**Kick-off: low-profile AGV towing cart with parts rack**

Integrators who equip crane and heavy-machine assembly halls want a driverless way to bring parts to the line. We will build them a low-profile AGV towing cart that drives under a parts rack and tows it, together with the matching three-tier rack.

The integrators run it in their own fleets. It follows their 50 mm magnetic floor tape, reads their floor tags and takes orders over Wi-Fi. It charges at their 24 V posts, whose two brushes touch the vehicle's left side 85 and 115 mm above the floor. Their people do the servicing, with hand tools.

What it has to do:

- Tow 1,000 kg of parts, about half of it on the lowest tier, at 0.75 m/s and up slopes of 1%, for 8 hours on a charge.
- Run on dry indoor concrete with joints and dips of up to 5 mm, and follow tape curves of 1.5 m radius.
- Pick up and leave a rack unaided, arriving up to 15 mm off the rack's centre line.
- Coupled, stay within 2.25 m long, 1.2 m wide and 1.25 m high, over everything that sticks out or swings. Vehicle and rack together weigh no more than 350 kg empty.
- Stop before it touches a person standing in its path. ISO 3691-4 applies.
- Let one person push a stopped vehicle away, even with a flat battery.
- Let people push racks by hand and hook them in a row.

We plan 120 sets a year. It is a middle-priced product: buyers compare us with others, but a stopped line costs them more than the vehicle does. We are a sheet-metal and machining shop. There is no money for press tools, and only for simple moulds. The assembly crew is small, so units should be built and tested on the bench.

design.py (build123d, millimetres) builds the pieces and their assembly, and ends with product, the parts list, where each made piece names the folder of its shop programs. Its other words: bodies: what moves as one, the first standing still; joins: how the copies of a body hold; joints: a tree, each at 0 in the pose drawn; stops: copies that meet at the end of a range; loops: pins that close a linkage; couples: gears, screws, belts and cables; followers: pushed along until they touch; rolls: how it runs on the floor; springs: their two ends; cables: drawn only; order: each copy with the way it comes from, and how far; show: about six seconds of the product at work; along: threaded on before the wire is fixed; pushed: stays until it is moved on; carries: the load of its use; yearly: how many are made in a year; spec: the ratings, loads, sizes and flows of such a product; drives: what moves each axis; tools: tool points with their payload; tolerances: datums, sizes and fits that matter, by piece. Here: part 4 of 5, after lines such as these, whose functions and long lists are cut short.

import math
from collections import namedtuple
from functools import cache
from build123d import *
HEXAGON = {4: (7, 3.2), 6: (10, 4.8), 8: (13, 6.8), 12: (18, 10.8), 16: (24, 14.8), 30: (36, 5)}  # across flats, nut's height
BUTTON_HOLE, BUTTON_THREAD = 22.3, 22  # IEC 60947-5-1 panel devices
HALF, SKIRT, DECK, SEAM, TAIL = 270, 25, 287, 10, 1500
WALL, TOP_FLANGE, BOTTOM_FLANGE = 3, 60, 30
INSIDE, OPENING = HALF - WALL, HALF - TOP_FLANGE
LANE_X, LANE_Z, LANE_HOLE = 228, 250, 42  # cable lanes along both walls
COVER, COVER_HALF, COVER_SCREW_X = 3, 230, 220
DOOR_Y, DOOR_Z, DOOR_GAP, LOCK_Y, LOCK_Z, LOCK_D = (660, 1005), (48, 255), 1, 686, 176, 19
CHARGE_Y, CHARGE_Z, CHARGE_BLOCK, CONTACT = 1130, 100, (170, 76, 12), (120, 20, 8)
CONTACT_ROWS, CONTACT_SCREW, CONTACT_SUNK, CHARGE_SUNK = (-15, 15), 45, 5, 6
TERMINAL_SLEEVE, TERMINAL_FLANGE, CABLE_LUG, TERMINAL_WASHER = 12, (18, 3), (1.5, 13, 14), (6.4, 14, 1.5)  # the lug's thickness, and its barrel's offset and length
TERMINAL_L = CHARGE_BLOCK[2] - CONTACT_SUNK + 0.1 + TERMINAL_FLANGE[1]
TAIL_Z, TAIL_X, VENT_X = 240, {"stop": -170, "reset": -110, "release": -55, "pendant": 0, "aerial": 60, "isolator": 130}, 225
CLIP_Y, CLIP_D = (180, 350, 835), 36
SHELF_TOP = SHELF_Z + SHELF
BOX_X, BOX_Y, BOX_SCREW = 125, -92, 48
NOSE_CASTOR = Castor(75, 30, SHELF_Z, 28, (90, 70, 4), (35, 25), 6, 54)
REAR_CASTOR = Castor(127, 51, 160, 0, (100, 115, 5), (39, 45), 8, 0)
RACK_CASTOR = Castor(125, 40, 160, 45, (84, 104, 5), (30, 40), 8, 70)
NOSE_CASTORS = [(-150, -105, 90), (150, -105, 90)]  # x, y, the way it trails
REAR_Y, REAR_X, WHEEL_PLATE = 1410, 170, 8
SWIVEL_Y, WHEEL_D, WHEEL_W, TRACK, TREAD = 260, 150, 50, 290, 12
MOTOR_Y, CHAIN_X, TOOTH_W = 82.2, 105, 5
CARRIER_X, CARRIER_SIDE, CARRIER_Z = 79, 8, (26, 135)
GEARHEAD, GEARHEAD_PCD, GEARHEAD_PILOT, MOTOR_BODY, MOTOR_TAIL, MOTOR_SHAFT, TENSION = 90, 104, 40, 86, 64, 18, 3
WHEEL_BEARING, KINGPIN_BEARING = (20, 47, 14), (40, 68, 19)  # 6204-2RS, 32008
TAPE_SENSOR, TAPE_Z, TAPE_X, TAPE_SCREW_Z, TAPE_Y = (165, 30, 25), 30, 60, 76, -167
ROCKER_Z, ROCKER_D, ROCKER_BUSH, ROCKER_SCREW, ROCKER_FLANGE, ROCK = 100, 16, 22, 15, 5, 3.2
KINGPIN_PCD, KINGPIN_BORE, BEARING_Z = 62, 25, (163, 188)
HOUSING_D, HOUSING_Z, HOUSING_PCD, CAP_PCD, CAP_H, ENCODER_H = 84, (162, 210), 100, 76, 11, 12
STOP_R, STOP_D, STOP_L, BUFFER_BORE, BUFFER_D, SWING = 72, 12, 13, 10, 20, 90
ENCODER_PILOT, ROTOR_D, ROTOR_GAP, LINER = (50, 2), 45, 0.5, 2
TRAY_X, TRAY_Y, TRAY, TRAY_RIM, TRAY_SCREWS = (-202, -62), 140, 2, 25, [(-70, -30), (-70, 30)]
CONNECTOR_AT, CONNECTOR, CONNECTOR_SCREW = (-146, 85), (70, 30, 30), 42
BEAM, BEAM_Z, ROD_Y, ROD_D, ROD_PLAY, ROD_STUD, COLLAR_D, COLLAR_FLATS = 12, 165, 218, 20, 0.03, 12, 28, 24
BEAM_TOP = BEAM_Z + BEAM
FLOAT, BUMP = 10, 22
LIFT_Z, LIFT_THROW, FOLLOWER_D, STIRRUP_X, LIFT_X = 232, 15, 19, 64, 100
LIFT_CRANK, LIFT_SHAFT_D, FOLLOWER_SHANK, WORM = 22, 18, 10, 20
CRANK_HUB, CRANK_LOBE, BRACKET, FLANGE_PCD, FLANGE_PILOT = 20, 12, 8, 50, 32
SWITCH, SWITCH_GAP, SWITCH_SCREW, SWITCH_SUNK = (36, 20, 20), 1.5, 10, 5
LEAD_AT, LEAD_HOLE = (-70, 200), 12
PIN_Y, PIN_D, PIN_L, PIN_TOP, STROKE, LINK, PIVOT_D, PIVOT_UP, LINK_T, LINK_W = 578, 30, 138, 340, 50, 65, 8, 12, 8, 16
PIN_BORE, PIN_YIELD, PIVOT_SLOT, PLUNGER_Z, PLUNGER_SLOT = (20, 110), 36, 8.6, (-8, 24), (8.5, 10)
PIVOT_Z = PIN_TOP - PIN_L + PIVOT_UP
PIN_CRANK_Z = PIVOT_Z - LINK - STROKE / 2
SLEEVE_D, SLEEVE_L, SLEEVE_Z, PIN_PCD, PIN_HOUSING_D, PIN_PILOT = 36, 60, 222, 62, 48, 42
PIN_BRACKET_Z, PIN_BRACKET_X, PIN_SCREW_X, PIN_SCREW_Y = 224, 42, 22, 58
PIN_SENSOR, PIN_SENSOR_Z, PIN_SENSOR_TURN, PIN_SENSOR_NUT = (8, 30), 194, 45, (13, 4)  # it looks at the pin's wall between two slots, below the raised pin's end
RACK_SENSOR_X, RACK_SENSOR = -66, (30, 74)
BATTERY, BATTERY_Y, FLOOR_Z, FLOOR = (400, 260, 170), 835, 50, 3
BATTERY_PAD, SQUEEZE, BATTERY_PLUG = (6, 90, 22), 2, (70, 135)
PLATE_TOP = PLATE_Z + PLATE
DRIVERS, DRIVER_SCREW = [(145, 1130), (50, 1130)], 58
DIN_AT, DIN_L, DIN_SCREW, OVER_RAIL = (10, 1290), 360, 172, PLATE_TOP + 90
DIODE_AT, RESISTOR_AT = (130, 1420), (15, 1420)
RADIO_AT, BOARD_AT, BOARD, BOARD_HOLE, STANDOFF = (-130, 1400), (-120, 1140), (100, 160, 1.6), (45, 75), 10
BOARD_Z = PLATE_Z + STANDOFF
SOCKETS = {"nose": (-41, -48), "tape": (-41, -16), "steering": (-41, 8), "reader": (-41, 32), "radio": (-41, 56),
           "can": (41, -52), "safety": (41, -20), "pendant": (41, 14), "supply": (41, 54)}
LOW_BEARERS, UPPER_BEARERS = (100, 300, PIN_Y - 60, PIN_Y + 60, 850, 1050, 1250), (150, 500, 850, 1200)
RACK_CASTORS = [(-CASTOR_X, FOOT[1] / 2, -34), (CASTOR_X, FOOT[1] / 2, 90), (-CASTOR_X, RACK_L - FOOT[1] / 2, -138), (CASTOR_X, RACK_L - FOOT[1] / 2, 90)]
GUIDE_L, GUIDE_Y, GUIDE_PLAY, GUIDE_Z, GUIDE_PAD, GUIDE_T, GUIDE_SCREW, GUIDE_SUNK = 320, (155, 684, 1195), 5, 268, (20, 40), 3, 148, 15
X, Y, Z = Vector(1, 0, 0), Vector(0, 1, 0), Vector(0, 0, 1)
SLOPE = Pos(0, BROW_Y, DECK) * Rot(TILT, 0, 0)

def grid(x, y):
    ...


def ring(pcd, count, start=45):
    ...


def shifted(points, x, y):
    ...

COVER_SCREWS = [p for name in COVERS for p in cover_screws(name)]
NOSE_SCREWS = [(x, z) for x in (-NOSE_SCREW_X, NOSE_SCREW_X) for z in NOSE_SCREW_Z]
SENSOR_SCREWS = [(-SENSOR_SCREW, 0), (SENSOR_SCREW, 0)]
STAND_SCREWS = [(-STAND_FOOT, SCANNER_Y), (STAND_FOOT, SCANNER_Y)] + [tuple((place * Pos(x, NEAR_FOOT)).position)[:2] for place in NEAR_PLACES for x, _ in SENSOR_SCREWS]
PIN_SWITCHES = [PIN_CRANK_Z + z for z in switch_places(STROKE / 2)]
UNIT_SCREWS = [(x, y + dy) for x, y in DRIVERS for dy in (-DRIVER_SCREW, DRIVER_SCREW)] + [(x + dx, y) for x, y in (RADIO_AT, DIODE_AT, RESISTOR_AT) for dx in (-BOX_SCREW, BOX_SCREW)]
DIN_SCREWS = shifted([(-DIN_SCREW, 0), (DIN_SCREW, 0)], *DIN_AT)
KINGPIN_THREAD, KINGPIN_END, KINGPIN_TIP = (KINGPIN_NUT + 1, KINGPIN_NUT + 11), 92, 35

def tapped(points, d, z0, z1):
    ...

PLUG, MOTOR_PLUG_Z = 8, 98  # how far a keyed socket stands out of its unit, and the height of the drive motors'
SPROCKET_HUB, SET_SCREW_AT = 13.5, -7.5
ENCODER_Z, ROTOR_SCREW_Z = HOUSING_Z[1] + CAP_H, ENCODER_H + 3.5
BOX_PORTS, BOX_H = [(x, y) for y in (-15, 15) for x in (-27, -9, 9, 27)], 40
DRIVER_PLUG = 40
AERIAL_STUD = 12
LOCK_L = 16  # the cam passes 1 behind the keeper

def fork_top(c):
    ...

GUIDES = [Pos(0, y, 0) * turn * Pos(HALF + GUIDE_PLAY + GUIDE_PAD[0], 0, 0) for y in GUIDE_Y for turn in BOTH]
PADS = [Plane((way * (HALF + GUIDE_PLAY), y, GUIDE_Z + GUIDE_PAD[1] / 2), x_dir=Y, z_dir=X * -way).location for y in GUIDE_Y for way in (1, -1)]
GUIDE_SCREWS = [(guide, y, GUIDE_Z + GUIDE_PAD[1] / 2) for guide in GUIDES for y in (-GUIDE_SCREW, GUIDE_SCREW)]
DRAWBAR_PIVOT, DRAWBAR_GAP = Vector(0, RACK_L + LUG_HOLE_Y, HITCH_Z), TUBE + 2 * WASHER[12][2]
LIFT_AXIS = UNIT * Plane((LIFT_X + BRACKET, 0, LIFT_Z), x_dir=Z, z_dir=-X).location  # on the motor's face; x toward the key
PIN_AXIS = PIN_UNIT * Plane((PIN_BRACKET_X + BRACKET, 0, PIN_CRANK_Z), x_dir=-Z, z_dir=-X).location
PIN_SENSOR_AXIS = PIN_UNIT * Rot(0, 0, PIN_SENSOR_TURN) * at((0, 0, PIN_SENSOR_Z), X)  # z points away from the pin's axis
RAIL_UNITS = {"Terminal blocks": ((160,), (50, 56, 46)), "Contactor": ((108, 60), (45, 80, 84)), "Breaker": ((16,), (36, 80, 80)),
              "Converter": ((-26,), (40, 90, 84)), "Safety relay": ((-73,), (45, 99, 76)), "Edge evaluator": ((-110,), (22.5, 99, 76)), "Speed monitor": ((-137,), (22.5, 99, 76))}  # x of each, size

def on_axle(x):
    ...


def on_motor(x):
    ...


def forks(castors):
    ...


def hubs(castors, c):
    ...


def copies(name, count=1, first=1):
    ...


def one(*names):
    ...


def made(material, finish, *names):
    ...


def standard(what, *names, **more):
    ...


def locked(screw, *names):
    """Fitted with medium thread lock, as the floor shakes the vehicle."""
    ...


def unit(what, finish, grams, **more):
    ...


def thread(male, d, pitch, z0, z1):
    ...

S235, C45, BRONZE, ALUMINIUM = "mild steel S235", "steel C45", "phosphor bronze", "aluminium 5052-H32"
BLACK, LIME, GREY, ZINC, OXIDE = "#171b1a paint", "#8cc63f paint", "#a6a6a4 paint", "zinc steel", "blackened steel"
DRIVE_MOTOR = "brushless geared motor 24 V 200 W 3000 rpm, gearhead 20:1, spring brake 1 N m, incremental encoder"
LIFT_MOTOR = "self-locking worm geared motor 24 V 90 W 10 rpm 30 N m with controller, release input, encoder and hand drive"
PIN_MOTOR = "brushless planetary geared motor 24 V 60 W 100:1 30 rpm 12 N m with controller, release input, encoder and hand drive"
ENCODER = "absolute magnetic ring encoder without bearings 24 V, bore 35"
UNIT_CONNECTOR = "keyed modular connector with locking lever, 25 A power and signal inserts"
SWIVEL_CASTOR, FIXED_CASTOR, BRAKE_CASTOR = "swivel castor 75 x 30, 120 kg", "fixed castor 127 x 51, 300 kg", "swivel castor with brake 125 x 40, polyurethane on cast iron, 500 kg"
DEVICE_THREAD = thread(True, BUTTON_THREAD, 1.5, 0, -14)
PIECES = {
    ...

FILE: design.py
    **made("foam", "black rubber", "Battery pad"),
    **made("rubber", "#c8702a rubber", "Wheel tread"),
    **made("felt", "grey felt", "Kingpin seal"),
    **made("acetal (POM)", "black plastic", "Charging block"),
    **made("HDPE", "black plastic", "Guide pad", "Entry pad"),
    **made("copper", "copper", "Charging contact", "Terminal sleeve"),
    **made("FR4", "green plastic", "Control board"),
    **made(S235, GREY, "Side rail", "Lower side rail", "Lower end rail", "Middle end rail", "Top end rail", "Lower bearer", "Middle bearer", "Top bearer", "Post", "Leg", "Low rail", "Foot plate",
           "Leg gusset", "Deck ledge", "Hitch lug", "Drawbar lug", "Drawbar", "Handle", "Card plate", "Catcher pad"),
    **made("plywood", "#a39284 paint", "Lower deck"),
    **made("plywood", "#92949c paint", "Middle deck", "Top deck"),
    **locked("ISO4762 M3x6", "Board screw"),
    **locked("ISO10642 M4x8", "Cover screw"),
    **standard("ISO10642 M4x8, thread lock", "Panel screw", finish=LIME),
    **locked("ISO4762 M3x20", "Switch screw"),
    **locked("ISO4762 M4x8", "Reader screw", "Unit screw", "Socket screw", "Holder screw"),
    **locked("ISO4762 M4x10", "Scanner screw", "Near sensor screw", "Box screw", "Tape sensor screw"),
    **locked("ISO4762 M4x12", "Sprocket screw"),
    **locked("ISO4762 M4x30", "Encoder screw"),
    **locked("ISO4762 M5x12", "Tape bracket screw", "Rocker screw", "Charging block screw"),
    **locked("ISO4762 M6x10", "Battery screw", "Plate screw"),
    **locked("ISO4762 M6x12", "Nose screw", "Nose castor screw"),
    **locked("ISO4762 M6x16", "Lift bracket screw", "Pin bracket screw", "Pin housing screw", "Guide screw", "Contact screw"),
    **standard("ISO4762 M6x20", "Terminal screw"),
    **locked("ISO4762 M6x25", "Bush screw"),
    **locked("ISO4762 M8x16", "Rear fork screw", "Kingpin screw"),
    **locked("ISO4762 M8x20", "Carrier screw", "Housing screw"),
    **locked("ISO10642 M8x35", "Catcher screw"),
    **locked("ISO10642 M5x16", "Gearmotor screw"),
    **locked("ISO7380 M4x6", "Mounting rail screw"),
    **locked("ISO7380 M4x8", "Guard screw"),
    **locked("ISO7380 M5x8", "Lock screw", "Stand screw", "Rail screw", "Tray screw"),
    **locked("ISO4017 M8x16", "Rack castor bolt"),
    **locked("ISO4017 M8x20", "Motor screw"),
    **standard("ISO4017 M12x65", "Drawbar bolt"),
    **locked("ISO4026 M4x5", "Encoder set screw"),
    **locked("ISO4026 M5x8", "Sprocket set screw", "Crank set screw"),
    **standard("ISO10511 M4", "Panel nut"),
    **standard("ISO2338 6x16", "Carrier dowel"),
    **standard("ISO7040 M12", "Drawbar nut", "Rod nut", "Preload nut"),
    **standard("ISO7040 M16", "Axle nut"),
    **standard("DIN1587 M6", "Guide nut", finish="chrome"),
    **standard("ISO7089 M5", "Charging block washer"),
    **standard("ISO7089 M6", "Contact washer", "Guide washer"),
    **standard("ISO7089 M8", "Motor washer", "Rack castor washer"),
    **standard("ISO7089 M12", "Rod washer"),
    **standard("conical spring washer DIN 6796, 6.4 x 14", "Terminal washer", finish=ZINC),
    **standard("small washer ISO 7092, 17 x 28 x 2.5", "Axle washer", finish=ZINC),
    **standard("NYLON M12", "Drawbar washer"),
    **standard("CLINCH M4", "Cover nut", "Unit nut", "Nose nut", "Tray nut"),
    **standard("CLINCH M5", "Charging block nut"),
    **standard("CLINCH M6", "Battery nut"),
    **standard("DIN6799 6", "Pivot clip"),
    **standard("STUD M4x12", "Panel stud", finish=LIME),
    **standard("STANDOFF M3x10", "Standoff"),
    **standard("BEARING 6204", "Wheel bearing inner", "Wheel bearing outer"),
    **standard("tapered roller bearing 32008", "Kingpin bearing cone", "Kingpin bearing cup", finish="steel"),
    **standard("panel nut M22 x 1.5", "Button nut", "Tail nut", finish="black plastic", grams=3, threads=thread(False, BUTTON_THREAD, 1.5, 0, 5)),
    "Kingpin nut": unit("lock nut KM8 with locking insert", "steel", 85, threads=thread(False, KINGPIN_BEARING[0], 1.5, 0, 9)),
    "Grommet": unit("snap-in grommet 42", "black rubber", 6, material="rubber"),
    "Shelf grommet": unit("snap-in grommet 42 for 12 mm plate", "black rubber", 10, material="rubber"),
    "Lift grommet": unit("snap-in grommet 12", "black rubber", 1, material="rubber"),
    "Strip grommet": unit("snap-in grommet 9", "black rubber", 1, material="rubber"),
    "Hand drive plug": unit("snap-in blanking plug 22", "black rubber", 3, material="rubber"),
    "Kingpin liner": unit("press-in cable bushing 25", "black plastic", 3, material="PA6"),
    "Cable clip": unit("self-adhesive cable clip 36", "black plastic", 5, material="PA6"),
    "Cable lug": unit("crimp cable lug 6 mm2, M6, 90 degrees", "copper", 5, material="copper"),
    "Unit socket": unit(UNIT_CONNECTOR, "#8a8e90 paint", 140), "Unit plug": unit(UNIT_CONNECTOR, "#8a8e90 paint", 110),
    "Guide bush": unit("flanged linear ball bushing 20 x 40 x 118, sealed, static moment 110 N m", "steel", 870),
    "Swivel buffer": unit("rubber sleeve 10 x 20 x 12, 90 Shore A", "black rubber", 3, material="rubber"),
    "Wiper ring": unit("wiper ring 30 x 38 x 5", "black rubber", 3, material="rubber NBR"),
    "Cam lock": unit("cam lock 19", "chrome", 35, threads=thread(True, LOCK_D, 1, 0, -LOCK_L) + thread(False, 5, 0.8, 0.5 - LOCK_L - WALL, 10 - LOCK_L - WALL)),
    "Cam lock nut": unit("lock ring M19 x 1", ZINC, 6, threads=thread(False, LOCK_D, 1, 0, 4)),
    "Drive motor": unit(DRIVE_MOTOR, "#5a6068 paint", 4300, threads=tapped(ring(GEARHEAD_PCD, 4), 8, 0, -16)),
    "Drive motor shaft": unit(DRIVE_MOTOR, "steel", 100),
    "Motor sprocket": unit("sprocket 06B-1, 18 teeth, bore 18 with keyway", OXIDE, 160,
                           threads=[{"male": False, "d": 5, "pitch": 0.8, "from": [19, 0, SET_SCREW_AT], "to": [MOTOR_SHAFT / 2 + 2.8, 0, SET_SCREW_AT]}]),
    "Chain": unit("roller chain 06B-1, 40 links", "steel", 160),
    "Lift motor": unit(LIFT_MOTOR, "#5a6068 paint", 2600, threads=tapped(ring(FLANGE_PCD, 4), 5, 0, -12)),
    "Lift motor shaft": unit(LIFT_MOTOR, "steel", 100),
    "Pin motor": unit(PIN_MOTOR, "#5a6068 paint", 1800, threads=tapped(ring(FLANGE_PCD, 4), 5, 0, -12)),
    "Pin motor shaft": unit(PIN_MOTOR, "steel", 70),
    "Lift roller stud": unit("cam follower KR19", "steel", 14, threads=thread(True, 8, 1.25, -FOLLOWER_SHANK, -20)),
    "Lift roller": unit("cam follower KR19", "steel", 16),
    "End switch": unit("inductive proximity switch 24 V", "#e07818 plastic", 35),
    "Pin sensor": unit("inductive proximity switch M8 24 V, flush, range 3", "chrome", 12, threads=thread(True, PIN_SENSOR[0], 1, 0, PIN_SENSOR[1])),
    "Pin sensor nut": unit("sensor nut M8 x 1", "chrome", 3, threads=thread(False, PIN_SENSOR[0], 1, 0, PIN_SENSOR_NUT[1])),
    "Rack sensor": unit("inductive proximity switch M30 24 V, flush, range 22", "chrome", 170, threads=thread(True, RACK_SENSOR[0], 1.5, 0, -RACK_SENSOR[1])),
    "Sensor nut": unit("sensor nut M30 x 1.5", "chrome", 15, threads=thread(False, RACK_SENSOR[0], 1.5, 0, HEXAGON[RACK_SENSOR[0]][1])),
    "Steering encoder": unit(ENCODER, "#2a4f8f paint", 150),
    "Steering encoder rotor": unit(ENCODER, "aluminium", 25,
                                   threads=[{"male": False, "d": 4, "pitch": 0.7, "from": [0, -ROTOR_D / 2, ROTOR_SCREW_Z], "to": [0, -KINGPIN_TIP / 2, ROTOR_SCREW_Z]}]),
    "Tape sensor": unit("magnetic guide sensor 24 V, RS-485", "#2a4f8f paint", 250, threads=tapped([(-TAPE_X, 0), (TAPE_X, 0)], 4, 0, -10)),
    "Tag reader": unit("RFID reader 24 V, RS-485", "#e0c020 plastic", 200),
    "Laser scanner": unit("safety laser scanner 24 V 6 W, PL d, protective field to 3 m, two safety outputs, warning output, fields chosen by a complementary pair of inputs", "#202428 plastic", 800,
                          threads=tapped(SENSOR_SCREWS, 4, 0, 10)),
    "Near sensor": unit("infrared obstacle sensor 24 V", "#101010 plastic", 120, threads=tapped(SENSOR_SCREWS, 4, 0, 10)),
    "Bumper switch strip": unit("safety edge contact strip 8k2", "#d8c020 rubber", 110, material="rubber"),
    "Nose junction box": unit("sensor junction box 24 V, 12 ports", "#d0d0c8 plastic", 220),
    "Speaker": unit("voice and melody sounder 24 V 5 W", "black plastic", 260),
    "Display": unit("status display 24 V, RS-485", "#0c140c plastic", 70),
    "Running lamp": unit("LED indicator lamp 22 mm 24 V green", "#b8ffd0 plastic", 25, threads=DEVICE_THREAD),
    "Mode selector": unit("selector switch 22 mm 24 V", "#1c7a30 plastic", 30, threads=DEVICE_THREAD),
    "Push button": unit("push button 22 mm 24 V", "#3c4830 plastic", 28, threads=DEVICE_THREAD),
    "Emergency stop button": unit("emergency stop button 22 mm, two break contacts", "#e04a20 plastic", 45, threads=DEVICE_THREAD),
    "Reset button": unit("push button 22 mm 24 V, blue", "#2858b0 plastic", 28, threads=DEVICE_THREAD),
    "Release switch": unit("key switch 22 mm 24 V 10 A, three positions, spring return to the middle, three poles", "black plastic", 55, threads=DEVICE_THREAD),
    "Pendant socket": unit("panel socket 22 mm, 8 pins, 10 A, with cap", "black plastic", 30, threads=DEVICE_THREAD),
    "Aerial": unit("Wi-Fi puck antenna", "black plastic", 50, threads=thread(True, BUTTON_THREAD, 1.5, 0, -AERIAL_STUD)),
    "Isolator": unit("battery isolator switch 100 A", "#c0281e plastic", 180, threads=thread(True, BUTTON_THREAD, 1.5, 0, 12)),
    "Battery": unit("lithium iron phosphate battery 24 V 65 Ah with protection board, fuse and thermistor", "#24508c paint", 21000),
    "Motor driver": unit("brushless servo driver 24 V 25 A peak, separate logic supply, two-channel safe torque off and safe brake output, encoder looped through, CAN", "#30343a paint", 450),
    "Radio": unit("Wi-Fi serial client 24 V", "#d0d0c8 plastic", 180),
    "Charging diode": unit("blocking diode module 60 A", "#30343a paint", 190),
    "Precharge resistor": unit("aluminium-housed resistor 10 ohm 50 W", "aluminium", 70),
    "Mounting rail": unit("top-hat rail EN 60715 35 x 7.5", ZINC, 105),
    "Terminal blocks": unit("terminal block row 57 A with fused branches, rail clip", "#9a9a96 plastic", 160),
    "Contactor": unit("DC contactor 24 V 65 A with mirror contact and coil suppressor, rail clip", "#3a3c40 plastic", 480),
    "Breaker": unit("DC circuit breaker 40 A, rail clip", "#e8e8e4 plastic", 240),
    "Converter": unit("isolated DC converter 24 V to 24 V 60 W, rail clip", "#3868a8 plastic", 220),
    "Safety relay": unit("configurable safety relay 24 V, PL e, eight two-channel inputs, six safety outputs, contactor monitoring, CAN, rail clip", "#e8c818 plastic", 300),
    "Edge evaluator": unit("safety edge evaluator 24 V for 8k2 strips, PL d, two break contacts, rail clip", "#e8c818 plastic", 150),
    "Speed monitor": unit("safe speed monitor 24 V for two incremental encoders, PL d, two safety outputs, rail clip", "#e8c818 plastic", 160),
    "Nose castor plate": unit(SWIVEL_CASTOR, ZINC, 230), "Nose castor fork": unit(SWIVEL_CASTOR, ZINC, 260),
    "Nose castor axle": unit(SWIVEL_CASTOR, ZINC, 50), "Nose castor wheel": unit(SWIVEL_CASTOR, "#c8702a rubber", 170),
    "Rear fork": unit(FIXED_CASTOR, ZINC, 950), "Rear wheel": unit(FIXED_CASTOR, "#c8702a rubber", 1300),
    "Rack castor plate": unit(BRAKE_CASTOR, "#3f78b8 paint", 450), "Rack castor fork": unit(BRAKE_CASTOR, "#3f78b8 paint", 690), "Rack castor axle": unit(BRAKE_CASTOR, "chrome", 120),
    "Rack castor rivet": unit(BRAKE_CASTOR, "chrome", 3), "Rack castor core": unit(BRAKE_CASTOR, "#303030 paint", 850), "Rack castor tyre": unit(BRAKE_CASTOR, "#c8505a rubber", 270),
}

HANDS = ("left", "right")
SHELVES = ("Lower", "Middle", "Top")
BEARERS = [copies(f"{shelf} bearer", len(LOW_BEARERS if shelf == "Lower" else UPPER_BEARERS)) for shelf in SHELVES]
SIDE_RAILS = [copies("Lower side rail", 2), copies("Side rail", 2), copies("Side rail", 2, 3)]
RAIL_COPIES = [c for name, (xs, _) in RAIL_UNITS.items() for c in copies(name, len(xs))]
PAD_COPIES = copies("Guide pad", len(PADS) - 2) + copies("Entry pad", 2)
RACK_WELDMENT = [*sum(SIDE_RAILS, []), *[c for shelf in SHELVES for c in copies(f"{shelf} end rail", 2)], *sum(BEARERS, []), *copies("Post", 12), *copies("Leg", 4), *copies("Low rail", 2),
                 *copies("Foot plate", 4), *copies("Leg gusset", 4), *copies("Deck ledge", 2), *copies("Hitch lug", 2), *copies("Drawbar lug", 2), *one("Handle"), *copies("Card plate", 2),
                 *copies("Guide cheek", len(GUIDES)), *copies("Catcher pad", 2)]

BODIES = {
    "chassis": one("Left wall"),
    "beam": [*one("Swivel beam", "Lift stirrup", "Kingpin housing", "Dust cap", "Steering encoder"), *copies("Guide bush", 2), *copies("Housing screw", 4), *copies("Kingpin bearing cup", 2),
             *copies("Encoder screw", 3), *copies("Buffer pin", 2), *copies("Swivel buffer", 2), *copies("Bush screw", 8), *one("Cable tray", "Unit socket", "Unit plug"),
             *copies("Tray screw", 2), *copies("Tray nut", 2), *copies("Socket screw", 2)],
    "yoke": [*one("Yoke", "Stop pin", "Kingpin", "Kingpin seal", "Kingpin nut", "Steering encoder rotor", "Encoder set screw"), *copies("Rocker pin", 2), *copies("Rocker screw", 4), *copies("Kingpin screw", 4),
             *copies("Kingpin bearing cone", 2), *copies("Kingpin liner", 2)],
    "carrier": [*one("Tape sensor"), *copies("Wheel bearing inner", 4), *copies("Guard screw", 4), *[c for name in ("Carrier screw", "Carrier dowel", "Motor washer", "Motor screw") for c in copies(name, 8)],
                *[c for name in ("Carrier side", "Carrier end", "Stub axle", "Drive motor", "Chain", "Wheel spacer", "Bearing spacer", "Axle washer", "Axle nut", "Chain guard", "Tape sensor bracket", "Tape bracket screw",
                                 "Tape sensor screw", "Rocker bush") for c in copies(name, 2)]],
    **{f"{hand} wheel": [f"Wheel hub-{k}", f"Wheel tread-{k}", f"Wheel sprocket-{k}", *copies("Sprocket screw", 6, 6 * k - 5), *copies("Wheel bearing outer", 2, 2 * k - 1)] for k, hand in enumerate(HANDS, 1)},
    **{f"{hand} motor": [f"Drive motor shaft-{k}", f"Motor sprocket-{k}", f"Sprocket set screw-{k}"] for k, hand in enumerate(HANDS, 1)},
    "lift crank": one("Lift motor shaft", "Lift crank", "Lift roller stud", "Crank set screw"),
    "lift roller": one("Lift roller"),
    "pin crank": [*one("Pin motor shaft", "Pin crank", "Crank pin"), "Crank set screw-2", "Pivot clip-2"],
    "pin link": one("Pin link"),
    "pin plunger": one("Pin plunger", "Pivot pin", "Pivot clip", "Pin spring"),
    "tow pin": one("Tow pin"),
    **{f"rear wheel {k}": [f"Rear wheel-{k}"] for k in (1, 2)},
    **{f"nose castor {k}": [f"Nose castor fork-{k}", f"Nose castor axle-{k}"] for k in (1, 2)},
    **{f"nose wheel {k}": [f"Nose castor wheel-{k}"] for k in (1, 2)},
    "rack": [*RACK_WELDMENT, *copies("Drawbar washer", 2), *one("Hitch pin", "Drawbar bolt", "Drawbar nut", "Catcher pocket", "Catcher fork", "Lower deck", "Middle deck", "Top deck"), *PAD_COPIES,
             *[c for name in ("Guide washer", "Guide screw", "Guide nut") for c in copies(name, len(GUIDE_SCREWS))], *copies("Catcher screw", 4), *copies("Deck strip", 3), *copies("Side rim", 6),
             *[c for shelf in SHELVES for c in copies(f"{shelf} end rim", 2)], *copies("Rack castor plate", 4), *copies("Rack castor washer", 16), *copies("Rack castor bolt", 16)],
    "drawbar": one("Drawbar"),
    **{f"rack castor {k}": [f"Rack castor fork-{k}", f"Rack castor axle-{k}", *copies("Rack castor rivet", 4, 4 * k - 3)] for k in (1, 2, 3, 4)},
    **{f"rack wheel {k}": [f"Rack castor core-{k}", f"Rack castor tyre-{k}"] for k in (1, 2, 3, 4)},
}


def joins(how, these, *others):
    return [[a, b, how] for a in these for b in others]


def pairs(how, these, those):
    return [[a, b, how] for a, b in zip(these, those)]


WALLS, UNIT_NUTS = one("Left wall", "Right wall"), copies("Unit nut", len(UNIT_SCREWS + DIN_SCREWS))
LEFT_NUTS, RIGHT_NUTS = ([f"Cover nut-{k}" for k, (x, _) in enumerate(COVER_SCREWS, 1) if x * way > 0] for way in (1, -1))
JOINS = [
    # frame, nose and door: MIG fillets, stitched on the thin sheet
    *joins("weld", [*copies("Bulkhead", 4), *copies("Rod ledge", 2), *copies("Cross bar", 4), *one("Tail plate", "Battery floor", "Wheel plate")], *WALLS),
    *pairs("weld", copies("Rod ledge", 2) + copies("Lift ledge", 2), copies("Bulkhead", 2) * 2), *pairs("weld", copies("Cross bar", 4), [*copies("Bulkhead", 3, 2), "Tail plate-1"]),
    *joins("weld", copies("Shelf gusset", 2), "Nose shelf-1", "Bulkhead-1"), ["Nose shelf-1", "Bulkhead-1", "weld"],
    *joins("weld", copies("Bulkhead", 2, 2), "Reader plate-1"), *joins("weld", copies("Bulkhead", 2, 3), "Battery floor-1"), *joins("weld", copies("Door keeper", 3), "Right wall-1"),
    *joins("weld", [*copies("Nose lug", 4), *one("Nose top", "Nose pan")], "Nose shell-1"), *joins("weld", one("Door tongue", "Door stop"), "Battery door-1"), ["Lift stirrup-1", "Swivel beam-1", "weld"],
    *[[f"Grommet-{k + 1}", f"Bulkhead-{k // 2 + 1}", "snap"] for k in range(8)], ["Shelf grommet-1", "Nose shelf-1", "snap"], ["Lift grommet-1", "Lift bracket-1", "snap"], ["Strip grommet-1", "Nose pan-1", "snap"],
    *joins("glue", one("Bumper switch strip", "Bumper"), "Bumper rail-1"),
    *pairs("glue", copies("Battery pad", 2), one("Battery stop", "Door stop")), ["Battery stop-1", "Battery floor-1", "weld"], *joins("snap", copies("Hand drive plug", 2), "Left wall-1"),
    *[j for k, wall in enumerate(WALLS) for j in joins("glue", copies("Cable clip", len(CLIP_Y), k * len(CLIP_Y) + 1), wall)], *joins("press", copies("Nose nut", 4), "Nose top-1"),
    *joins("press", LEFT_NUTS + copies("Charging block nut", 4), "Left wall-1"), *joins("press", RIGHT_NUTS, "Right wall-1"),
    *joins("press", copies("Battery nut", 4), "Battery floor-1"), *joins("press", UNIT_NUTS, "Electrics plate-1"),
    *joins("press", copies("Panel stud", 2), "Control panel-1"), *joins("press", copies("Standoff", 4), "Electrics plate-1"), *joins("clamp", RAIL_COPIES, "Mounting rail-1"),  # by their own spring clips
    # drive unit and tow pin
    *pairs("overmould", copies("Wheel tread", 2), copies("Wheel hub", 2)), *[[f"Wheel bearing outer-{k + 1}", f"Wheel hub-{k // 2 + 1}", "press"] for k in range(4)],
    *pairs("press", copies("Stub axle", 2), copies("Carrier side", 2)), *pairs("press", copies("Rocker bush", 2), copies("Carrier end", 2)), ["Stop pin-1", "Yoke-1", "press"],
    *[[f"Carrier dowel-{k + 1}", f"Carrier side-{k // 4 + 1}", "press"] for k in range(8)], *joins("press", copies("Kingpin liner", 2), "Kingpin-1"), *joins("press", copies("Tray nut", 2), "Cable tray-1"),
    *joins("press", copies("Kingpin bearing cup", 2), "Kingpin housing-1"), ["Kingpin seal-1", "Kingpin-1", "glue"],
    *joins("press", copies("Buffer pin", 2), "Swivel beam-1"), *pairs("glue", copies("Swivel buffer", 2), copies("Buffer pin", 2)),
    *joins("press", one("Pin sleeve", "Wiper ring"), "Pin housing-1"),
    # rack: MIG, in a jig
    *[j for k, shelf in enumerate(SHELVES) for j in joins("weld", copies(f"{shelf} end rail", 2) * (k > 0) + BEARERS[k], *SIDE_RAILS[k])],
    *[[f"Post-{k + 1}", f"{SHELVES[k // 6 + up]} end rail-{k // 3 % 2 + 1}", "weld"] for k in range(12) for up in (0, 1)],
    *[[f"Leg-{k + 1}", other, "weld"] for k in range(4) for other in (f"Lower end rail-{k // 2 + 1}", f"Lower side rail-{2 - k % 2}", f"Foot plate-{k + 1}", f"Low rail-{k % 2 + 1}", f"Leg gusset-{k + 1}")],
    *pairs("weld", copies("Leg gusset", 4), copies("Foot plate", 4)), *pairs("weld", copies("Deck ledge", 2), SIDE_RAILS[0][::-1]),
    *joins("weld", copies("Hitch lug", 2), "Lower end rail-1"), *joins("weld", copies("Drawbar lug", 2), "Lower end rail-2"), ["Handle-1", "Middle end rail-2", "weld"],
    *pairs("weld", copies("Card plate", 2) * 2, [*copies("Top end rail", 2), "Post-9", "Post-12"]), *pairs("weld", copies("Catcher pad", 2), BEARERS[0][2:]),
    *joins("weld", copies("Guide cheek", 2), "Lower end rail-1", *BEARERS[0][:2]), *joins("weld", copies("Guide cheek", 2, 3), *BEARERS[0][2:5]),
    *joins("weld", copies("Guide cheek", 2, 5), "Lower end rail-2", *BEARERS[0][-2:]),
    *[j for k, shelf in enumerate(SHELVES) for j in joins("rests", one(f"{shelf} deck"), *BEARERS[k])], ["Hitch pin-1", "Hitch lug-2", "rests"],
    *pairs("glue", copies("Side rim", 6), sum(SIDE_RAILS, [])), *[j for shelf in SHELVES for j in pairs("glue", copies(f"{shelf} end rim", 2), copies(f"{shelf} end rail", 2))],
    *joins("glue", copies("Deck strip", 3), "Middle deck-1"),
]


def joint(name, on, point, axis, kind="hinge", moves=None, **more):
    return {"name": name, "type": kind, "on": on, "moves": moves or name, "at": list(point), "axis": list(axis), **more}


def castor_joints(name, on, castors, c):
    return [j for k, (fork, hub) in enumerate(zip(forks(castors), hubs(castors, c)), 1)
            for j in (joint(f"{name} castor {k}", on, fork.position + Z * fork_top(c), Z), joint(f"{name} wheel {k}", f"{name} castor {k}", hub.position, Plane(hub).z_dir))]


UNCOUPLED = TAIL + 60
JOINTS = [
    joint("suspension", "chassis", (0, SWIVEL_Y - ROD_Y, BEAM_TOP), Z, "slide", "beam", range=[-FLOAT, BUMP]),
    # the swivel has no motor: the two wheels turn it
    joint("swivel", "beam", (0, SWIVEL_Y, BEARING_Z[1]), Z, moves="yoke", range=[-SWING, SWING]),
    joint("rocker", "yoke", (0, SWIVEL_Y, ROCKER_Z), Y, moves="carrier", range=[-ROCK, ROCK], holds_by="load", after={"lift crank": 180}),  # the floor sets it
    *[joint(f"{hand} wheel", "carrier", place.position, X) for hand, place in zip(HANDS, on_axle(TRACK / 2))],
    *[joint(f"{hand} motor", "carrier", place.position, X) for hand, place in zip(HANDS, on_motor(CARRIER_X))],
    joint("lift crank", "chassis", LIFT_AXIS.position, X, range=[0, 180]),
    joint("lift roller", "lift crank", (STIRRUP_X + 4, SWIVEL_Y, LIFT_Z - LIFT_THROW), X),
    joint("pin crank", "chassis", PIN_AXIS.position, X, range=[0, 180]),
    joint("pin link", "pin crank", (0, PIN_Y, PIVOT_Z - LINK), X),
    # the plunger and the pin move as one in the sleeve, until something holds the pin down
    joint("pin plunger", "chassis", (0, PIN_Y, SLEEVE_Z + SLEEVE_L / 2), Z, "slide", range=[-STROKE, 0]),
    joint("tow pin", "pin plunger", (0, PIN_Y, PIVOT_Z), Z, "slide", range=[-PIN_YIELD, 0]),
    *[joint(f"rear wheel {k}", "chassis", (x, REAR_Y, REAR_CASTOR.wheel / 2), X) for k, x in enumerate((-REAR_X, REAR_X), 1)],
    *castor_joints("nose", "chassis", NOSE_CASTORS, NOSE_CASTOR),
    joint("rack", "chassis", (0, PIN_Y, DECK), Y, "slide", range=[0, UNCOUPLED], after={"pin crank": 180}, comes_out=True, lifts_off=True),
    joint("drawbar", "rack", DRAWBAR_PIVOT, X, range=[-125, 8], holds_by=["Drawbar washer-1", "Drawbar-1"]),  # from the vehicle's tail to the middle post
    *castor_joints("rack", "rack", RACK_CASTORS, RACK_CASTOR),
]


def put(names, way=Z, travel=350, **more):
    return {"put": [names] if isinstance(names, str) else names, "from": list(way), "travel": travel, **more}


def each(names, way=Z, travel=350):
    return [put(name, way, travel) for name in names]


def by_path(names, *moves):
    return {"put": [names] if isinstance(names, str) else names, "path": [list(m) for m in moves]}


def group(name, *steps):
    return {"group": name, "steps": list(steps)}


def wheel_steps(k, out):
    """The chain drive and wheel of one side, which looks toward out."""
    bearing = lambda n: [f"Wheel bearing inner-{n}", f"Wheel bearing outer-{n}"]
    return [put(copies("Motor washer", 4, 4 * k - 3), out, 40), put(copies("Motor screw", 4, 4 * k - 3), out, 40), put(f"Motor sprocket-{k}", out, 40), put(f"Sprocket set screw-{k}", Z, 80),
            put(f"Wheel spacer-{k}", out, 110),
            group(f"wheel {k}", put(f"Wheel hub-{k}"), {"put": [f"Wheel tread-{k}"], "in_place": "poured"}, put(bearing(2 * k - 1), -out, 40), put(f"Bearing spacer-{k}", out, 60), put(bearing(2 * k), out, 40),
                  put(f"Wheel sprocket-{k}", -out, 20), put(copies("Sprocket screw", 6, 6 * k - 5), -out, 30)),
            put(f"@wheel {k}", out, 100), put(f"Axle washer-{k}", out, 40), put(f"Axle nut-{k}", out, 40), {"put": [f"Chain-{k}"], "in_place": "opened"}, put(f"Chain guard-{k}", Z, 120), put(copies("Guard screw", 2, 2 * k - 1), Z, 30)]


def shelf_steps(k):
    shelf = SHELVES[k]
    legs = [put(copies("Leg", 4), -Z)] * (k == 0)
    return [put(SIDE_RAILS[k][0]), *each(BEARERS[k]), put(SIDE_RAILS[k][1], -X), *legs, put(f"{shelf} end rail-1", -Y), put(f"{shelf} end rail-2", Y)]


NORMAL, SENSOR_OUT = Plane(SLOPE).z_dir, Plane(PIN_SENSOR_AXIS).z_dir
ORDER = [
    # frame
    put("Left wall-1"), put(copies("Bulkhead", 4), -X, 600),
    group("battery tray", put("Battery floor-1"), put("Battery stop-1", Z, 10)), put("@battery tray", -X, 600),
    put(one("Reader plate", "Wheel plate"), -X, 600), put(copies("Rod ledge", 2) + copies("Lift ledge", 2) + copies("Cross bar", 4), -X, 600),
    group("right side", put("Right wall-1"), put(copies("Door keeper", 3), X, 60)), put("@right side", -X, 100), put("Tail plate-1", Y, 60), put("Nose shelf-1", -Y, 60), put(copies("Shelf gusset", 2)),
    *[by_path(nuts, (0, 0, -8), (-way * 40, 0, 0), (0, 0, 60)) for nuts, way in ((LEFT_NUTS, 1), (RIGHT_NUTS, -1))],  # with a hand squeezer, after welding
    put(copies("Battery nut", 4), -Z, 60), put(copies("Charging block nut", 4), -X, 60),
    put(copies("Grommet", 8), -Y, 30), put("Shelf grommet-1", -Z, 30), put(copies("Hand drive plug", 2), X, 20),
    *[by_path(copies("Cable clip", len(CLIP_Y), k * len(CLIP_Y) + 1), (0, 0, -5), (-way * 45, 0, 0), (0, 0, 70)) for k, way in enumerate((1, -1))],
    put([f"Nose castor {part}-1" for part in ("plate", "fork", "axle", "wheel")], -Z, 120), put([f"Nose castor {part}-2" for part in ("plate", "fork", "axle", "wheel")], -Z, 120), put(copies("Nose castor screw", 8), -Z, 120),
    put(["Rear fork-1", "Rear wheel-1"], -Z, 170), put(["Rear fork-2", "Rear wheel-2"], -Z, 170), put(copies("Rear fork screw", 8), -Z, 170),
    put("Speaker-1", -Z, 100), put(copies("Box screw", 2, 3), -Z, 100),
    # nose, what goes in through its hatch, and bumper
    group("nose", put("Nose shell-1"), put(copies("Nose lug", 4), Y, 40), put("Nose top-1", Z, 40), put("Nose pan-1", -Z, 90), put(copies("Nose nut", 4), -NORMAL, 10), put("Strip grommet-1", Y, 20)),
    put("@nose", -Y, 320), *[by_path(f"Nose screw-{k}", (0, 90, 0), (-x / 2, 0, 0), (0, 0, 250)) for k, (x, _) in enumerate(NOSE_SCREWS, 1)],
    group("scanner", put("Scanner stand-1"), put("Laser scanner-1", -Z, 50), put(copies("Scanner screw", 2), Z, 30)), by_path("@scanner", (0, 0, 75), (0, 35, 0), (0, 0, 200)),
    *[step for k, way in enumerate((1, -1), 1) for step in (group(f"near sensor {k}", put(f"Near sensor stand-{k}"), put(f"Near sensor-{k}"), put(copies("Near sensor screw", 2, 2 * k - 1), -Z, 50)),
                                                            by_path(f"@near sensor {k}", (way * 30, 30, 0), (0, 0, 200)))],
    put(copies("Stand screw", len(STAND_SCREWS))), put("Nose junction box-1"), put(copies("Box screw", 2)),
    group("panel", put("Control panel-1"), put(copies("Panel stud", 2), NORMAL, 20), put("Display-1", -NORMAL, 30), put(copies("Panel nut", 2), -NORMAL, 30),
          put([*one("Running lamp", "Mode selector", "Emergency stop button"), *copies("Push button", 2)], NORMAL, 60), put(copies("Button nut", 5), -NORMAL, 60)),
    put("@panel", NORMAL, 70), put(copies("Panel screw", 4), NORMAL, 20),
    put("Bumper rail-1", -Y, 500), put(copies("Rail screw", 2), X, 40), put(copies("Rail screw", 2, 3), -X, 40), put("Bumper switch strip-1", -Y, 80), put("Bumper-1", -Y, 520),
    # drive unit
    put(copies("Guide rod", 2)),
    group("drive unit", put("Carrier side-1"), put("Stub axle-1", -X, 110), put(copies("Carrier dowel", 4), -X, 20), put(copies("Carrier end", 2), -X, 40), put(copies("Carrier screw", 4), X, 40),
          put("Rocker bush-1", -Y, 40), put("Rocker bush-2", Y, 40),
          put(one("Drive motor", "Drive motor shaft"), -X, 230), put(["Drive motor-2", "Drive motor shaft-2"], -X, 230),
          group("second side", put("Carrier side-2"), put("Stub axle-2", X, 110), put(copies("Carrier dowel", 4, 5), X, 20)), put("@second side", -X, 120), put(copies("Carrier screw", 4, 5), -X, 40),
          *wheel_steps(1, X), *wheel_steps(2, -X),
          put(copies("Tape sensor bracket", 2), -Y, 40), put(copies("Tape bracket screw", 2), -Y, 40), put("Tape sensor-1", -Z, 40), put(copies("Tape sensor screw", 2), Z, 100),
          group("swivel", put("Swivel beam-1"), put("Lift stirrup-1", Z, 40), put(copies("Guide bush", 2), -Z, 50), put(copies("Bush screw", 8), -Z, 90),
                put(copies("Buffer pin", 2), Z, 40), put(copies("Swivel buffer", 2), -Z, 40), put("Kingpin housing-1", Z, 100),
                put(copies("Housing screw", 4), Z, 100), put(one("Kingpin bearing cone", "Kingpin bearing cup"), -Z, 50), put(["Kingpin bearing cone-2", "Kingpin bearing cup-2"], Z, 80),
                group("kingpin", put("Yoke-1"), put("Stop pin-1", Z, 30), put("Kingpin-1", Z, 30), put(copies("Kingpin screw", 4), -Z, 80), put("Kingpin seal-1", Z, 90)),
                put("@kingpin", -Z, 100), put("Kingpin nut-1", Z, 60), put("Dust cap-1", Z, 60), put(one("Steering encoder", "Steering encoder rotor"), Z, 60), put(copies("Encoder screw", 3), Z, 60),
                put("Encoder set screw-1", -Y, 30), put("Kingpin liner-1", -Z, 20), put("Kingpin liner-2", Z, 20),
                group("tray", put("Cable tray-1"), put(copies("Tray nut", 2), -Z, 10), put(one("Unit socket", "Unit plug"), Z, 40), put(copies("Socket screw", 2), Z, 40)), put("@tray", Z, 80), put(copies("Tray screw", 2), Z, 80)),
          put("@swivel", Z, 100), by_path("Rocker pin-1", (0, -28, 0), (120, 0, 0)), by_path("Rocker pin-2", (0, 28, 0), (120, 0, 0)),
          put(copies("Rocker screw", 2), -Y, 30), put(copies("Rocker screw", 2, 3), Y, 30)),
    put("@drive unit"), put(copies("Rod washer", 2), -Z, 60), put(copies("Rod nut", 2), -Z, 60),  # the beam lines the rods up before their nuts are tightened
    put(copies("Suspension spring", 2)), put(copies("Spring seat", 2)), put(copies("Preload nut", 2)),
    group("lift", put("Lift bracket-1"), put("Lift grommet-1", -X, 20), put(one("Lift motor", "Lift motor shaft"), X, 60), put(copies("Gearmotor screw", 4), -X, 60), put("Lift crank-1", -X, 60), put("Crank set screw-1", Z, 60),
          put(one("Lift roller stud", "Lift roller"), -X, 40), put(copies("End switch", 2), -X, 60), put(copies("Switch screw", 4), -X, 60)),
    by_path("@lift", (20, 0, 0), (0, 0, 200)), put(copies("Lift bracket screw", 4)),
    # tow pin
    group("pin unit", put("Pin bracket-1"),
          group("pin housing", put("Pin housing-1"), put("Pin sleeve-1", -Z, 70), put("Wiper ring-1", Z, 20)), put("@pin housing", Z, 40), put(copies("Pin housing screw", 4), Z, 80),
          put("End switch-3", -Y, 80), put(copies("Switch screw", 2, 5), -X, 60),
          group("pin sensor", put("Pin sensor holder-1"), put("Pin sensor-1", SENSOR_OUT, 40), put("Pin sensor nut-1", SENSOR_OUT, 20), put("Pin sensor nut-2", -SENSOR_OUT, 20)),
          put("@pin sensor", -X, 100), put(copies("Holder screw", 2), -X, 60),
          put("Tow pin-1", Z, 110), put("Pin spring-1", -Z, 130), put("Pin plunger-1", -Z, 60), put(one("Pin motor", "Pin motor shaft"), X, 70), put(copies("Gearmotor screw", 4, 5), -X, 60),
          put("Pin crank-1", -X, 60), put("Crank set screw-2", -Z, 60), put("End switch-4", -Y, 80), put(copies("Switch screw", 2, 7), -X, 60),
          put("Pin link-1", -Z, 160), put(one("Pivot pin", "Crank pin"), -X, 50), put(copies("Pivot clip", 2), Y, 60),
          group("rack sensor", put("Rack sensor-1"), put("Sensor nut-1", -Z, 40)), put("@rack sensor", Z, 40), put("Sensor nut-2", -Z, 30)),
    put("@pin unit"), put(copies("Pin bracket screw", 4)), put("Tag reader-1", -Z, 60), put(copies("Reader screw", 2), -Z, 60),
    # electrics, battery, door and covers
    group("charger", put("Charging block-1"), put(copies("Charging contact", 2), X, 20),
          *[put(copies(name, 2), -X, 30) for name in ("Contact washer", "Contact screw", "Terminal sleeve", "Cable lug", "Terminal washer", "Terminal screw")]),
    put("@charger", X, 40), put(copies("Charging block washer", 4), X, 30), put(copies("Charging block screw", 4), X, 30),
    group("electrics", put("Electrics plate-1"), put(copies("Standoff", 4) + UNIT_NUTS, -Z, 20), put("Mounting rail-1"), put(copies("Mounting rail screw", 2)), *each(RAIL_COPIES, -X),
          put([*copies("Motor driver", 2), *one("Radio", "Charging diode", "Precharge resistor")]), put(copies("Unit screw", len(UNIT_SCREWS))), put("Control board-1"), put(copies("Board screw", 4))),
    put("@electrics"), put(copies("Plate screw", 4)), put("Isolator-1", -Y, 60), put("Tail nut-6", Y, 50),
    put(["Emergency stop button-2", *one("Reset button", "Release switch", "Pendant socket", "Aerial")], Y, 60), put(copies("Tail nut", 5), -Y, 50),
    put(copies("Battery strap", 2)), put(copies("Battery screw", 4)), put("Battery pad-1", Z, 30), put("Battery-1", -X, 500),
    group("door", put("Battery door-1"), put(one("Door tongue", "Door stop"), X, 20), put("Battery pad-2", X, 20), put("Cam lock-1", -X, 30), put("Cam lock nut-1", X, 30)),
    {**by_path("@door", (-2, -12, 0), (-90, 0, 0)), "turn": {"at": [-INSIDE, DOOR_Y[1] - DOOR_GAP, 0], "axis": [0, 0, 1], "angle": -6}},
    *[by_path(name, (70, 0, 0), (0, 0, 160)) for name in one("Lock cam", "Lock screw")],
    put(one("Front cover", "Battery cover", "Rear cover"), Z, 80), put(copies("Cover screw", len(COVER_SCREWS)), Z, 30),

    # rack
    group("rack", *shelf_steps(0), put(copies("Deck ledge", 2)), put(copies("Low rail", 2), -Z), put(copies("Foot plate", 4), -Z), *[put(f"Leg gusset-{k + 1}", Y * (k // 2 * 2 - 1), 40) for k in range(4)],
          put(copies("Guide cheek", len(GUIDES)) + copies("Catcher pad", 2), -Z), put(copies("Hitch lug", 2), -Y, 40), put(copies("Drawbar lug", 2), Y, 40),
          put(copies("Post", 6)), group("middle shelf", *shelf_steps(1), put("Handle-1", Y, 40)), put("@middle shelf"), put(copies("Post", 6, 7)), group("top shelf", *shelf_steps(2)), put("@top shelf"),
          put("Card plate-1", -Y, 20), put("Card plate-2", Y, 20),
          by_path("Lower deck-1", (0, 0, 60), (900, 0, 0)), by_path("Middle deck-1", (0, 0, 60), (800, 0, 0)), put("Top deck-1"), by_path(copies("Deck strip", 3), (0, 0, 60), (800, 0, 0)),
          put(copies("Side rim", 6), Z, 60), put([c for shelf in SHELVES for c in copies(f"{shelf} end rim", 2)], Z, 60),
          *[step for k, (pad, way) in enumerate(zip(PAD_COPIES, (-X, X) * len(GUIDE_Y)), 1)
            for step in (put(pad, -Z), put(copies("Guide washer", 2, 2 * k - 1), way, 40), put(copies("Guide screw", 2, 2 * k - 1), way, 40), put(copies("Guide nut", 2, 2 * k - 1), -way, 30))],
          put("Catcher pocket-1", -Z), put("Catcher fork-1", -Z), put(copies("Catcher screw", 4), -Z), put("Hitch pin-1", Z, 70), put("Drawbar-1", Y, 80), put(copies("Drawbar washer", 2), Y, 40), put("Drawbar bolt-1", -X, 80), put("Drawbar nut-1", X, 40),
          *[put([f"Rack castor {part}-{k}" for part in ("plate", "fork", "axle", "core", "tyre")] + copies("Rack castor rivet", 4, 4 * k - 3), -Z, 60) for k in (1, 2, 3, 4)],
          *[by_path(f"Rack castor {part}-{k + 1}", (0, 0, -down), (0, y * 3, 0)) for part, down in (("washer", 2), ("bolt", 16.1)) for k, (x, y) in enumerate(grid(*RACK_CASTOR.holes) * 4)]),
    put("@rack"),
]


def cable(d, colour, *corners):
    """A cable through corners (x, y, z) or (x, y, z, body), bent at 3.3 diameters."""
    points, bodies, through = [Vector(c[:3]) for c in corners], [c[3] if len(c) > 3 else "chassis" for c in corners], []
    ways = [(b - a).normalized() for a, b in zip(points, points[1:])]
    for p, body, a, b in zip(points, bodies, ways[:1] + ways, ways + ways[-1:]):
        back = 3.3 * d * math.tan(math.radians(a.get_angle(b)) / 2)
        for q, way in ((p - a * back, a), (p + b * back, b)):
            if not through or (q - Vector(through[-1][1])).length > 2:
                through.append([body, [round(v, 1) for v in q], [round(v, 3) for v in way]])
    return {"d": d, "finish": f"{colour} rubber", "through": through}


def power_lane(dx, dz, *ys):
    return [(LANE_X + dx, y, LANE_Z + dz) for y in ys]


def signal_lane(dx, dz, *ys):
    return [(dx - LANE_X, y, LANE_Z + dz) for y in ys]


def to_board(name, dx, dz):
    """Out of the signal lane and down to that socket."""
    x, y = shifted([SOCKETS[name]], *BOARD_AT)[0]
    return [*signal_lane(dx, dz, y), (x, y, LANE_Z + dz), board_socket(name)]


def board_socket(name, up=0):
    return (*shifted([SOCKETS[name]], *BOARD_AT)[0], BOARD_Z + BOARD[2] + up)


def to_port(k, z):
    """Down from the height z into the junction box's k-th socket."""
    x, y = shifted(BOX_PORTS, -BOX_X, BOX_Y)[k]
    return [(x, y, z), (x, y, SHELF_TOP + BOX_H + PLUG)]


def placed(place, *points):
    return [tuple((place * Pos(p)).position) for p in points]


def on_unit(body, *points):
    return [(x, SWIVEL_Y + y, z, body) for x, y, z in points]


def tray_loop(x, y):
    """Round the front of the tray and back into the unit's socket."""
    return [(x, y, BEAM_TOP + TRAY + 5), (x, CONNECTOR_AT[1] - CONNECTOR[1] / 2, CONNECTOR_Z)]


def from_unit_plug(x, y):
    return on_unit("beam", (x, CONNECTOR_AT[1] + 1.5 * CONNECTOR[1], CONNECTOR_Z), (x, y, CONNECTOR_Z))


def from_tail(name, dx=0, dz=0, back=30):
    """Out of the back of a device in the tail plate."""
    return [(TAIL_X[name] + dx, TAIL - 46 - y, TAIL_Z + dz) for y in (0, back)]


def link(d, colour, side, depths, x0, x1, z, out):
    """From one unit on the rail to another, before them (side -1) or behind."""
    return cable(d, colour, *[(x, DIN_Y + side * y, z) for x, y in ((x0, depths[0]), (x0, out), (x1, out), (x1, depths[1]))])


def over_rail(x, z):
    """From behind over the breaker or a contactor, and back into its front terminal."""
    return [(x, DIN_Y - 70, OVER_RAIL), (x, DIN_Y - 70, z), (x, DIN_Y - 40, z)]


S, DIN_Y, MOTOR_FACE, CONNECTOR_Z = SWIVEL_Y, DIN_AT[1], MOTOR_Y - MOTOR_BODY / 2 - PLUG, BEAM_TOP + TRAY + CONNECTOR[2] / 2
LIFT_CAN, LUG_END, LUG_Y = LIFT_X + BRACKET + 36, HALF + CHARGE_BLOCK[2] - CONTACT_SUNK - TERMINAL_L - CABLE_LUG[2], CHARGE_Y + CONTACT_SCREW - CABLE_LUG[1]
PACK_X, PACK_Y, PACK_Z = -BATTERY[0] / 2 - 13, BATTERY_Y + BATTERY_PLUG[0] + 25, FLOOR_Z + BATTERY_PLUG[1]
ISOLATOR_X, BOX_BACK, PIN_TAIL = TAIL_X["isolator"], BOX_Y + 30, PIN_BRACKET_X + BRACKET + 126
# Rails
#   battery  24 V, 65 Ah: battery > isolator > 40 A breaker; 10 mm2; all returns meet at the terminal blocks;
#            the isolator's lead is alone on the breaker's front terminal, and all other rails leave from its rear one
#   charge   29 V, 30 A: contacts > blocking diode > breaker > isolator > battery; 6 mm2; the diode keeps the bare contacts dead
#   drive    24 V, 40 A: breaker > two contactors in series > terminal blocks > two drivers (4 mm2, 20 A peak each), pin and lift motor (1 mm2, fused 7.5 A);
#            the first contactor charges the drivers through the resistor, 2.4 A at most, and the second bridges it half a second later
#   release  24 V, fused 7.5 A: breaker (key to the left), or 24 V from outside at the pendant socket (key to the right) > key switch > terminal blocks > pin and lift motor;
#            only in its middle does the key switch join these two motors to the drive rail; the socket's minus has its own lead to the terminal blocks
#   logic    24 V, 2.5 A: breaker > converter, with its own input fuse > control board (5 V and 3.3 V made there), safety relay, edge evaluator, speed monitor, sensors, radio,
#            and both drivers' logic inputs, so that the encoders and the bus stay alive while the contactors are open
# Drive motors, brakes and encoders: one hybrid cable each through the kingpin to the unit's connector, and on to its driver; the drivers hang on the board's CAN bus.
# Pin and lift motor: built-in controllers; 24 V, CAN and the release input in one cable; their end switches, the pin sensor and the rack sensor plug into them.
# Tape sensor, tag reader, steering encoder, radio, pendant: a socket each on the board.
# Scanner, near sensors, speaker and the panel's one lead: nose junction box, and one trunk to the board; the scanner's safety outputs and field inputs have a trunk of their own to the relay.
# Stops: each has a two-channel input of its own on the safety relay, which tells the board over CAN which one it was.
#   Each drops both contactors and the drivers' safe torque off and safe brake output at once, so that the brakes set.
#   stop buttons, nose and tail: two break contacts each
#   bumper: 8k2 strip > edge evaluator, whose two contacts open when the strip is pressed or its lead breaks
#     after these only the reset button, wired to the relay, starts it again, and only if both contactors' mirror contacts have closed
#   scanner: two safety outputs; it drives on by itself when the field has been clear for 2 s. In ordinary use the longer warning field has slowed it before, through the board
# Fields: the relay chooses them by a complementary pair of outputs, and the scanner stops the vehicle if the two are alike.
#   travel: from the nose to 1.5 m before the bumper, 1.3 m wide; 1,300 kg stop from full speed in 0.66 m with 0.15 s of response, and in 1.03 m on one brake
# To push a stopped vehicle away, the key switch is held. Its second pole puts 24 V on both motors' release inputs, so that without board or bus they lower the pin
#   and lift the drive wheels, each to its end switch; its third opens an input of the safety relay. Without any power a socket key turns both motors.
CABLES = [
    # power
    cable(8, "red", (PACK_X, PACK_Y, PACK_Z - 10), (PACK_X, 978, PACK_Z - 10), (-120, 978, 233), *power_lane(5, -17, 978), *power_lane(5, -5, 1016, 1410), (ISOLATOR_X + 12, 1410, 245), (ISOLATOR_X + 12, TAIL - WALL - 45, 245)),
    cable(8, "black", (PACK_X, PACK_Y, PACK_Z + 10), (PACK_X, 988, PACK_Z + 10), (-140, 988, 235), *power_lane(-5, -15, 988), *power_lane(-5, -5, 1020, 1180), (223, 1245, 206), (223, DIN_Y, 206), (185, DIN_Y, 206)),
    cable(8, "red", (ISOLATOR_X - 12, TAIL - WALL - 45, 228), (ISOLATOR_X - 12, 1432, 228), (16, 1385, OVER_RAIL), *over_rail(16, 216)),
    link(8, "red", 1, (40, 40), 16, 70, 226, 70), link(8, "red", -1, (40, 40), 50, 104, 220, 70), link(8, "red", 1, (40, 28), 96, 150, 201, 70),
    cable(4, "red", (45, RESISTOR_AT[1] - 15, 187), (45, 1381, 187), (116, 1381, 187), (116, DIN_Y + 40, 187)),
    cable(4, "red", (-15, RESISTOR_AT[1] - 15, 187), (-15, 1390, 187), (34, 1370, 187), (34, 1370, OVER_RAIL), *over_rail(116, 230)),
    cable(7, "red", (LUG_END, LUG_Y, CHARGE_Z + 15), (228, LUG_Y, CHARGE_Z + 15), (228, LUG_Y, 186), (228, DIODE_AT[1] + 21, 196), (DIODE_AT[0] + 40, DIODE_AT[1] + 21, 196)),
    cable(7, "red", (98, DIODE_AT[1] - 30, 196), (98, 1366, 196), (26, 1366, 196), (26, DIN_Y + 40, 196)),
    cable(7, "black", (LUG_END, LUG_Y, CHARGE_Z - 15), (214, LUG_Y, CHARGE_Z - 15), (214, LUG_Y, 192), (214, DIN_Y - 15, 192), (185, DIN_Y - 15, 192)),
    cable(7, "orange", (178, DIN_Y - 28, 200), (178, DRIVERS[0][1] + 51, 200)),
    cable(7, "orange", (165, DIN_Y - 28, 192), (165, 1208, 192), (75, 1208, 192), (75, DRIVERS[1][1] + 51, 192)),
    cable(4, "red", *from_tail("release", dz=-4), (8, 1400, 218), (8, DIN_Y + 40, 218)),
    cable(7, "red", *from_tail("release", dz=4, back=62), (175, 1392, 244), (175, 1345, 205), (175, DIN_Y + 28, 205)),
    cable(4, "red", (TAIL_X["pendant"] - 10, TAIL - 34, TAIL_Z), (TAIL_X["release"] + 10, TAIL - 34, TAIL_Z)),
    cable(4, "black", *from_tail("pendant", dz=-6, back=18), (40, 1400, 212), (158, 1400, 212), (158, 1350, 200), (158, DIN_Y + 28, 200)),
    link(4, "red", 1, (40, 45), 6, -22, 204, 62), link(4, "black", 1, (28, 45), 142, -12, 210, 88),
    # drive unit, lift and pin
    *[cable(8, "orange", *on_unit("carrier", (0, way * MOTOR_FACE, MOTOR_PLUG_Z), (0, way * 4.2, MOTOR_PLUG_Z)),
            *on_unit("beam", (0, way * 4.2, 255), (-86 - 6 * way, way * 4.2, 255), (-86 - 6 * way, 6 * way - 110, BEAM_TOP + TRAY + 5), *tray_loop(6 * way - 158, 6 * way - 110))) for way in (-1, 1)],
    cable(5, "grey", *on_unit("carrier", (35, TAPE_Y - 6, TAPE_Z + TAPE_SENSOR[2] + PLUG), (35, TAPE_Y - 6, 127), (70, -140, 127), (7, -60, 127), (7, 0, 127)),
          *on_unit("beam", (7, 0, 252), (7, -75, 252), (-60, -130, 190), *tray_loop(-175, -130))),
    cable(4, "grey", *on_unit("beam", (-HOUSING_D / 2 - 1 - PLUG, 0, ENCODER_Z + ENCODER_H / 2), (-70, 0, ENCODER_Z + ENCODER_H / 2), (-124, 35, CONNECTOR_Z), tray_loop(-124, 0)[1])),
    *[cable(8, "orange", *from_unit_plug(-128 - 6 * way, 166 + 6 * way), (60, S + 166 + 6 * way, LANE_Z + 6), *power_lane(-5 * way, 6, S + 166 + 6 * way, y - way * DRIVER_PLUG),
            (x, y - way * DRIVER_PLUG, LANE_Z + 6), (x, y - way * DRIVER_PLUG, PLATE_TOP + 38 + PLUG)) for way, (x, y) in zip((1, -1), DRIVERS)],
    cable(5, "grey", *from_unit_plug(-158, 155), *signal_lane(9, -6, S + 220), *to_board("tape", 9, -6)),
    cable(4, "grey", *from_unit_plug(-170, 150), *signal_lane(0, -7, S + 205), *to_board("steering", 0, -7)),
    cable(6, "black", (LIFT_CAN, S - 163 - PLUG, LIFT_Z - WORM), (LIFT_CAN, S - 194, LIFT_Z - WORM), (200, S - 194, LANE_Z), *power_lane(13, 0, S - 194, 1220), *power_lane(13, 10, DIN_Y + 10), (150, DIN_Y + 10, LANE_Z + 10), (150, DIN_Y + 10, PLATE_TOP + 46)),
    cable(6, "black", (PIN_TAIL, PIN_Y, PIN_CRANK_Z + 27 + PLUG), (PIN_TAIL, PIN_Y, LANE_Z - 2), *power_lane(-13, -2, PIN_Y + 30, DIN_Y - 10), (170, DIN_Y - 10, LANE_Z - 2), (170, DIN_Y - 10, PLATE_TOP + 46)),
    cable(3, "grey", (90, S - 18, 270), (90, S - 120, 270), (LIFT_CAN, S - 120, 270), (LIFT_CAN, S - 120, LIFT_Z + 9)),
    cable(3, "grey", (90, S - 18, 194), (86, S + LEAD_AT[0], LEAD_AT[1]), (LIFT_CAN - 26.4, S + LEAD_AT[0], LEAD_AT[1])),
    *[cable(3, "grey", (32, PIN_Y + way * 18, z), (32, PIN_Y + way * 54, z), (130, PIN_Y + way * 54, z), (130, PIN_Y + way * 54, PIN_CRANK_Z), (130, PIN_Y + way * 29, PIN_CRANK_Z))
      for way, z in zip((1, -1), PIN_SWITCHES)],
    cable(3, "grey", *placed(PIN_SENSOR_AXIS, *[(0, 0, PIN_D / 2 + SWITCH_GAP + PIN_SENSOR[1] + out) for out in (0, 7)]),
          (38, PIN_Y + 54, PIN_SENSOR_Z), (150, PIN_Y + 54, PIN_SENSOR_Z), (150, PIN_Y + 54, PIN_CRANK_Z), (150, PIN_Y + 29, PIN_CRANK_Z)),
    cable(4, "grey", (RACK_SENSOR_X, PIN_Y, DECK + COVER - RACK_SENSOR[1] - PLUG), (RACK_SENSOR_X, PIN_Y, 190), (RACK_SENSOR_X, PIN_Y - 60, 190), (150, PIN_Y - 60, 190), (150, PIN_Y - 60, PIN_CRANK_Z), (150, PIN_Y - 29, PIN_CRANK_Z)),
    # stop circuit
    cable(6, "yellow", (-BOX_X - 15, BOX_BACK, 128), (-BOX_X - 15, BOX_BACK + 42, 128), *signal_lane(-6, 6, BOX_BACK + 42, 1230), (-190, DIN_Y - 15, 279), (-86, DIN_Y - 15, 279), (-86, DIN_Y - 15, PLATE_TOP + 76)),
    cable(4, "yellow", (-BOX_X - 30, BOX_BACK, 122), (-BOX_X - 30, BOX_BACK + 15, 122), *signal_lane(-13, 0, BOX_BACK + 15, 1262), (-190, DIN_Y + 15, 272), (-110, DIN_Y + 15, 272), (-110, DIN_Y + 15, PLATE_TOP + 76)),
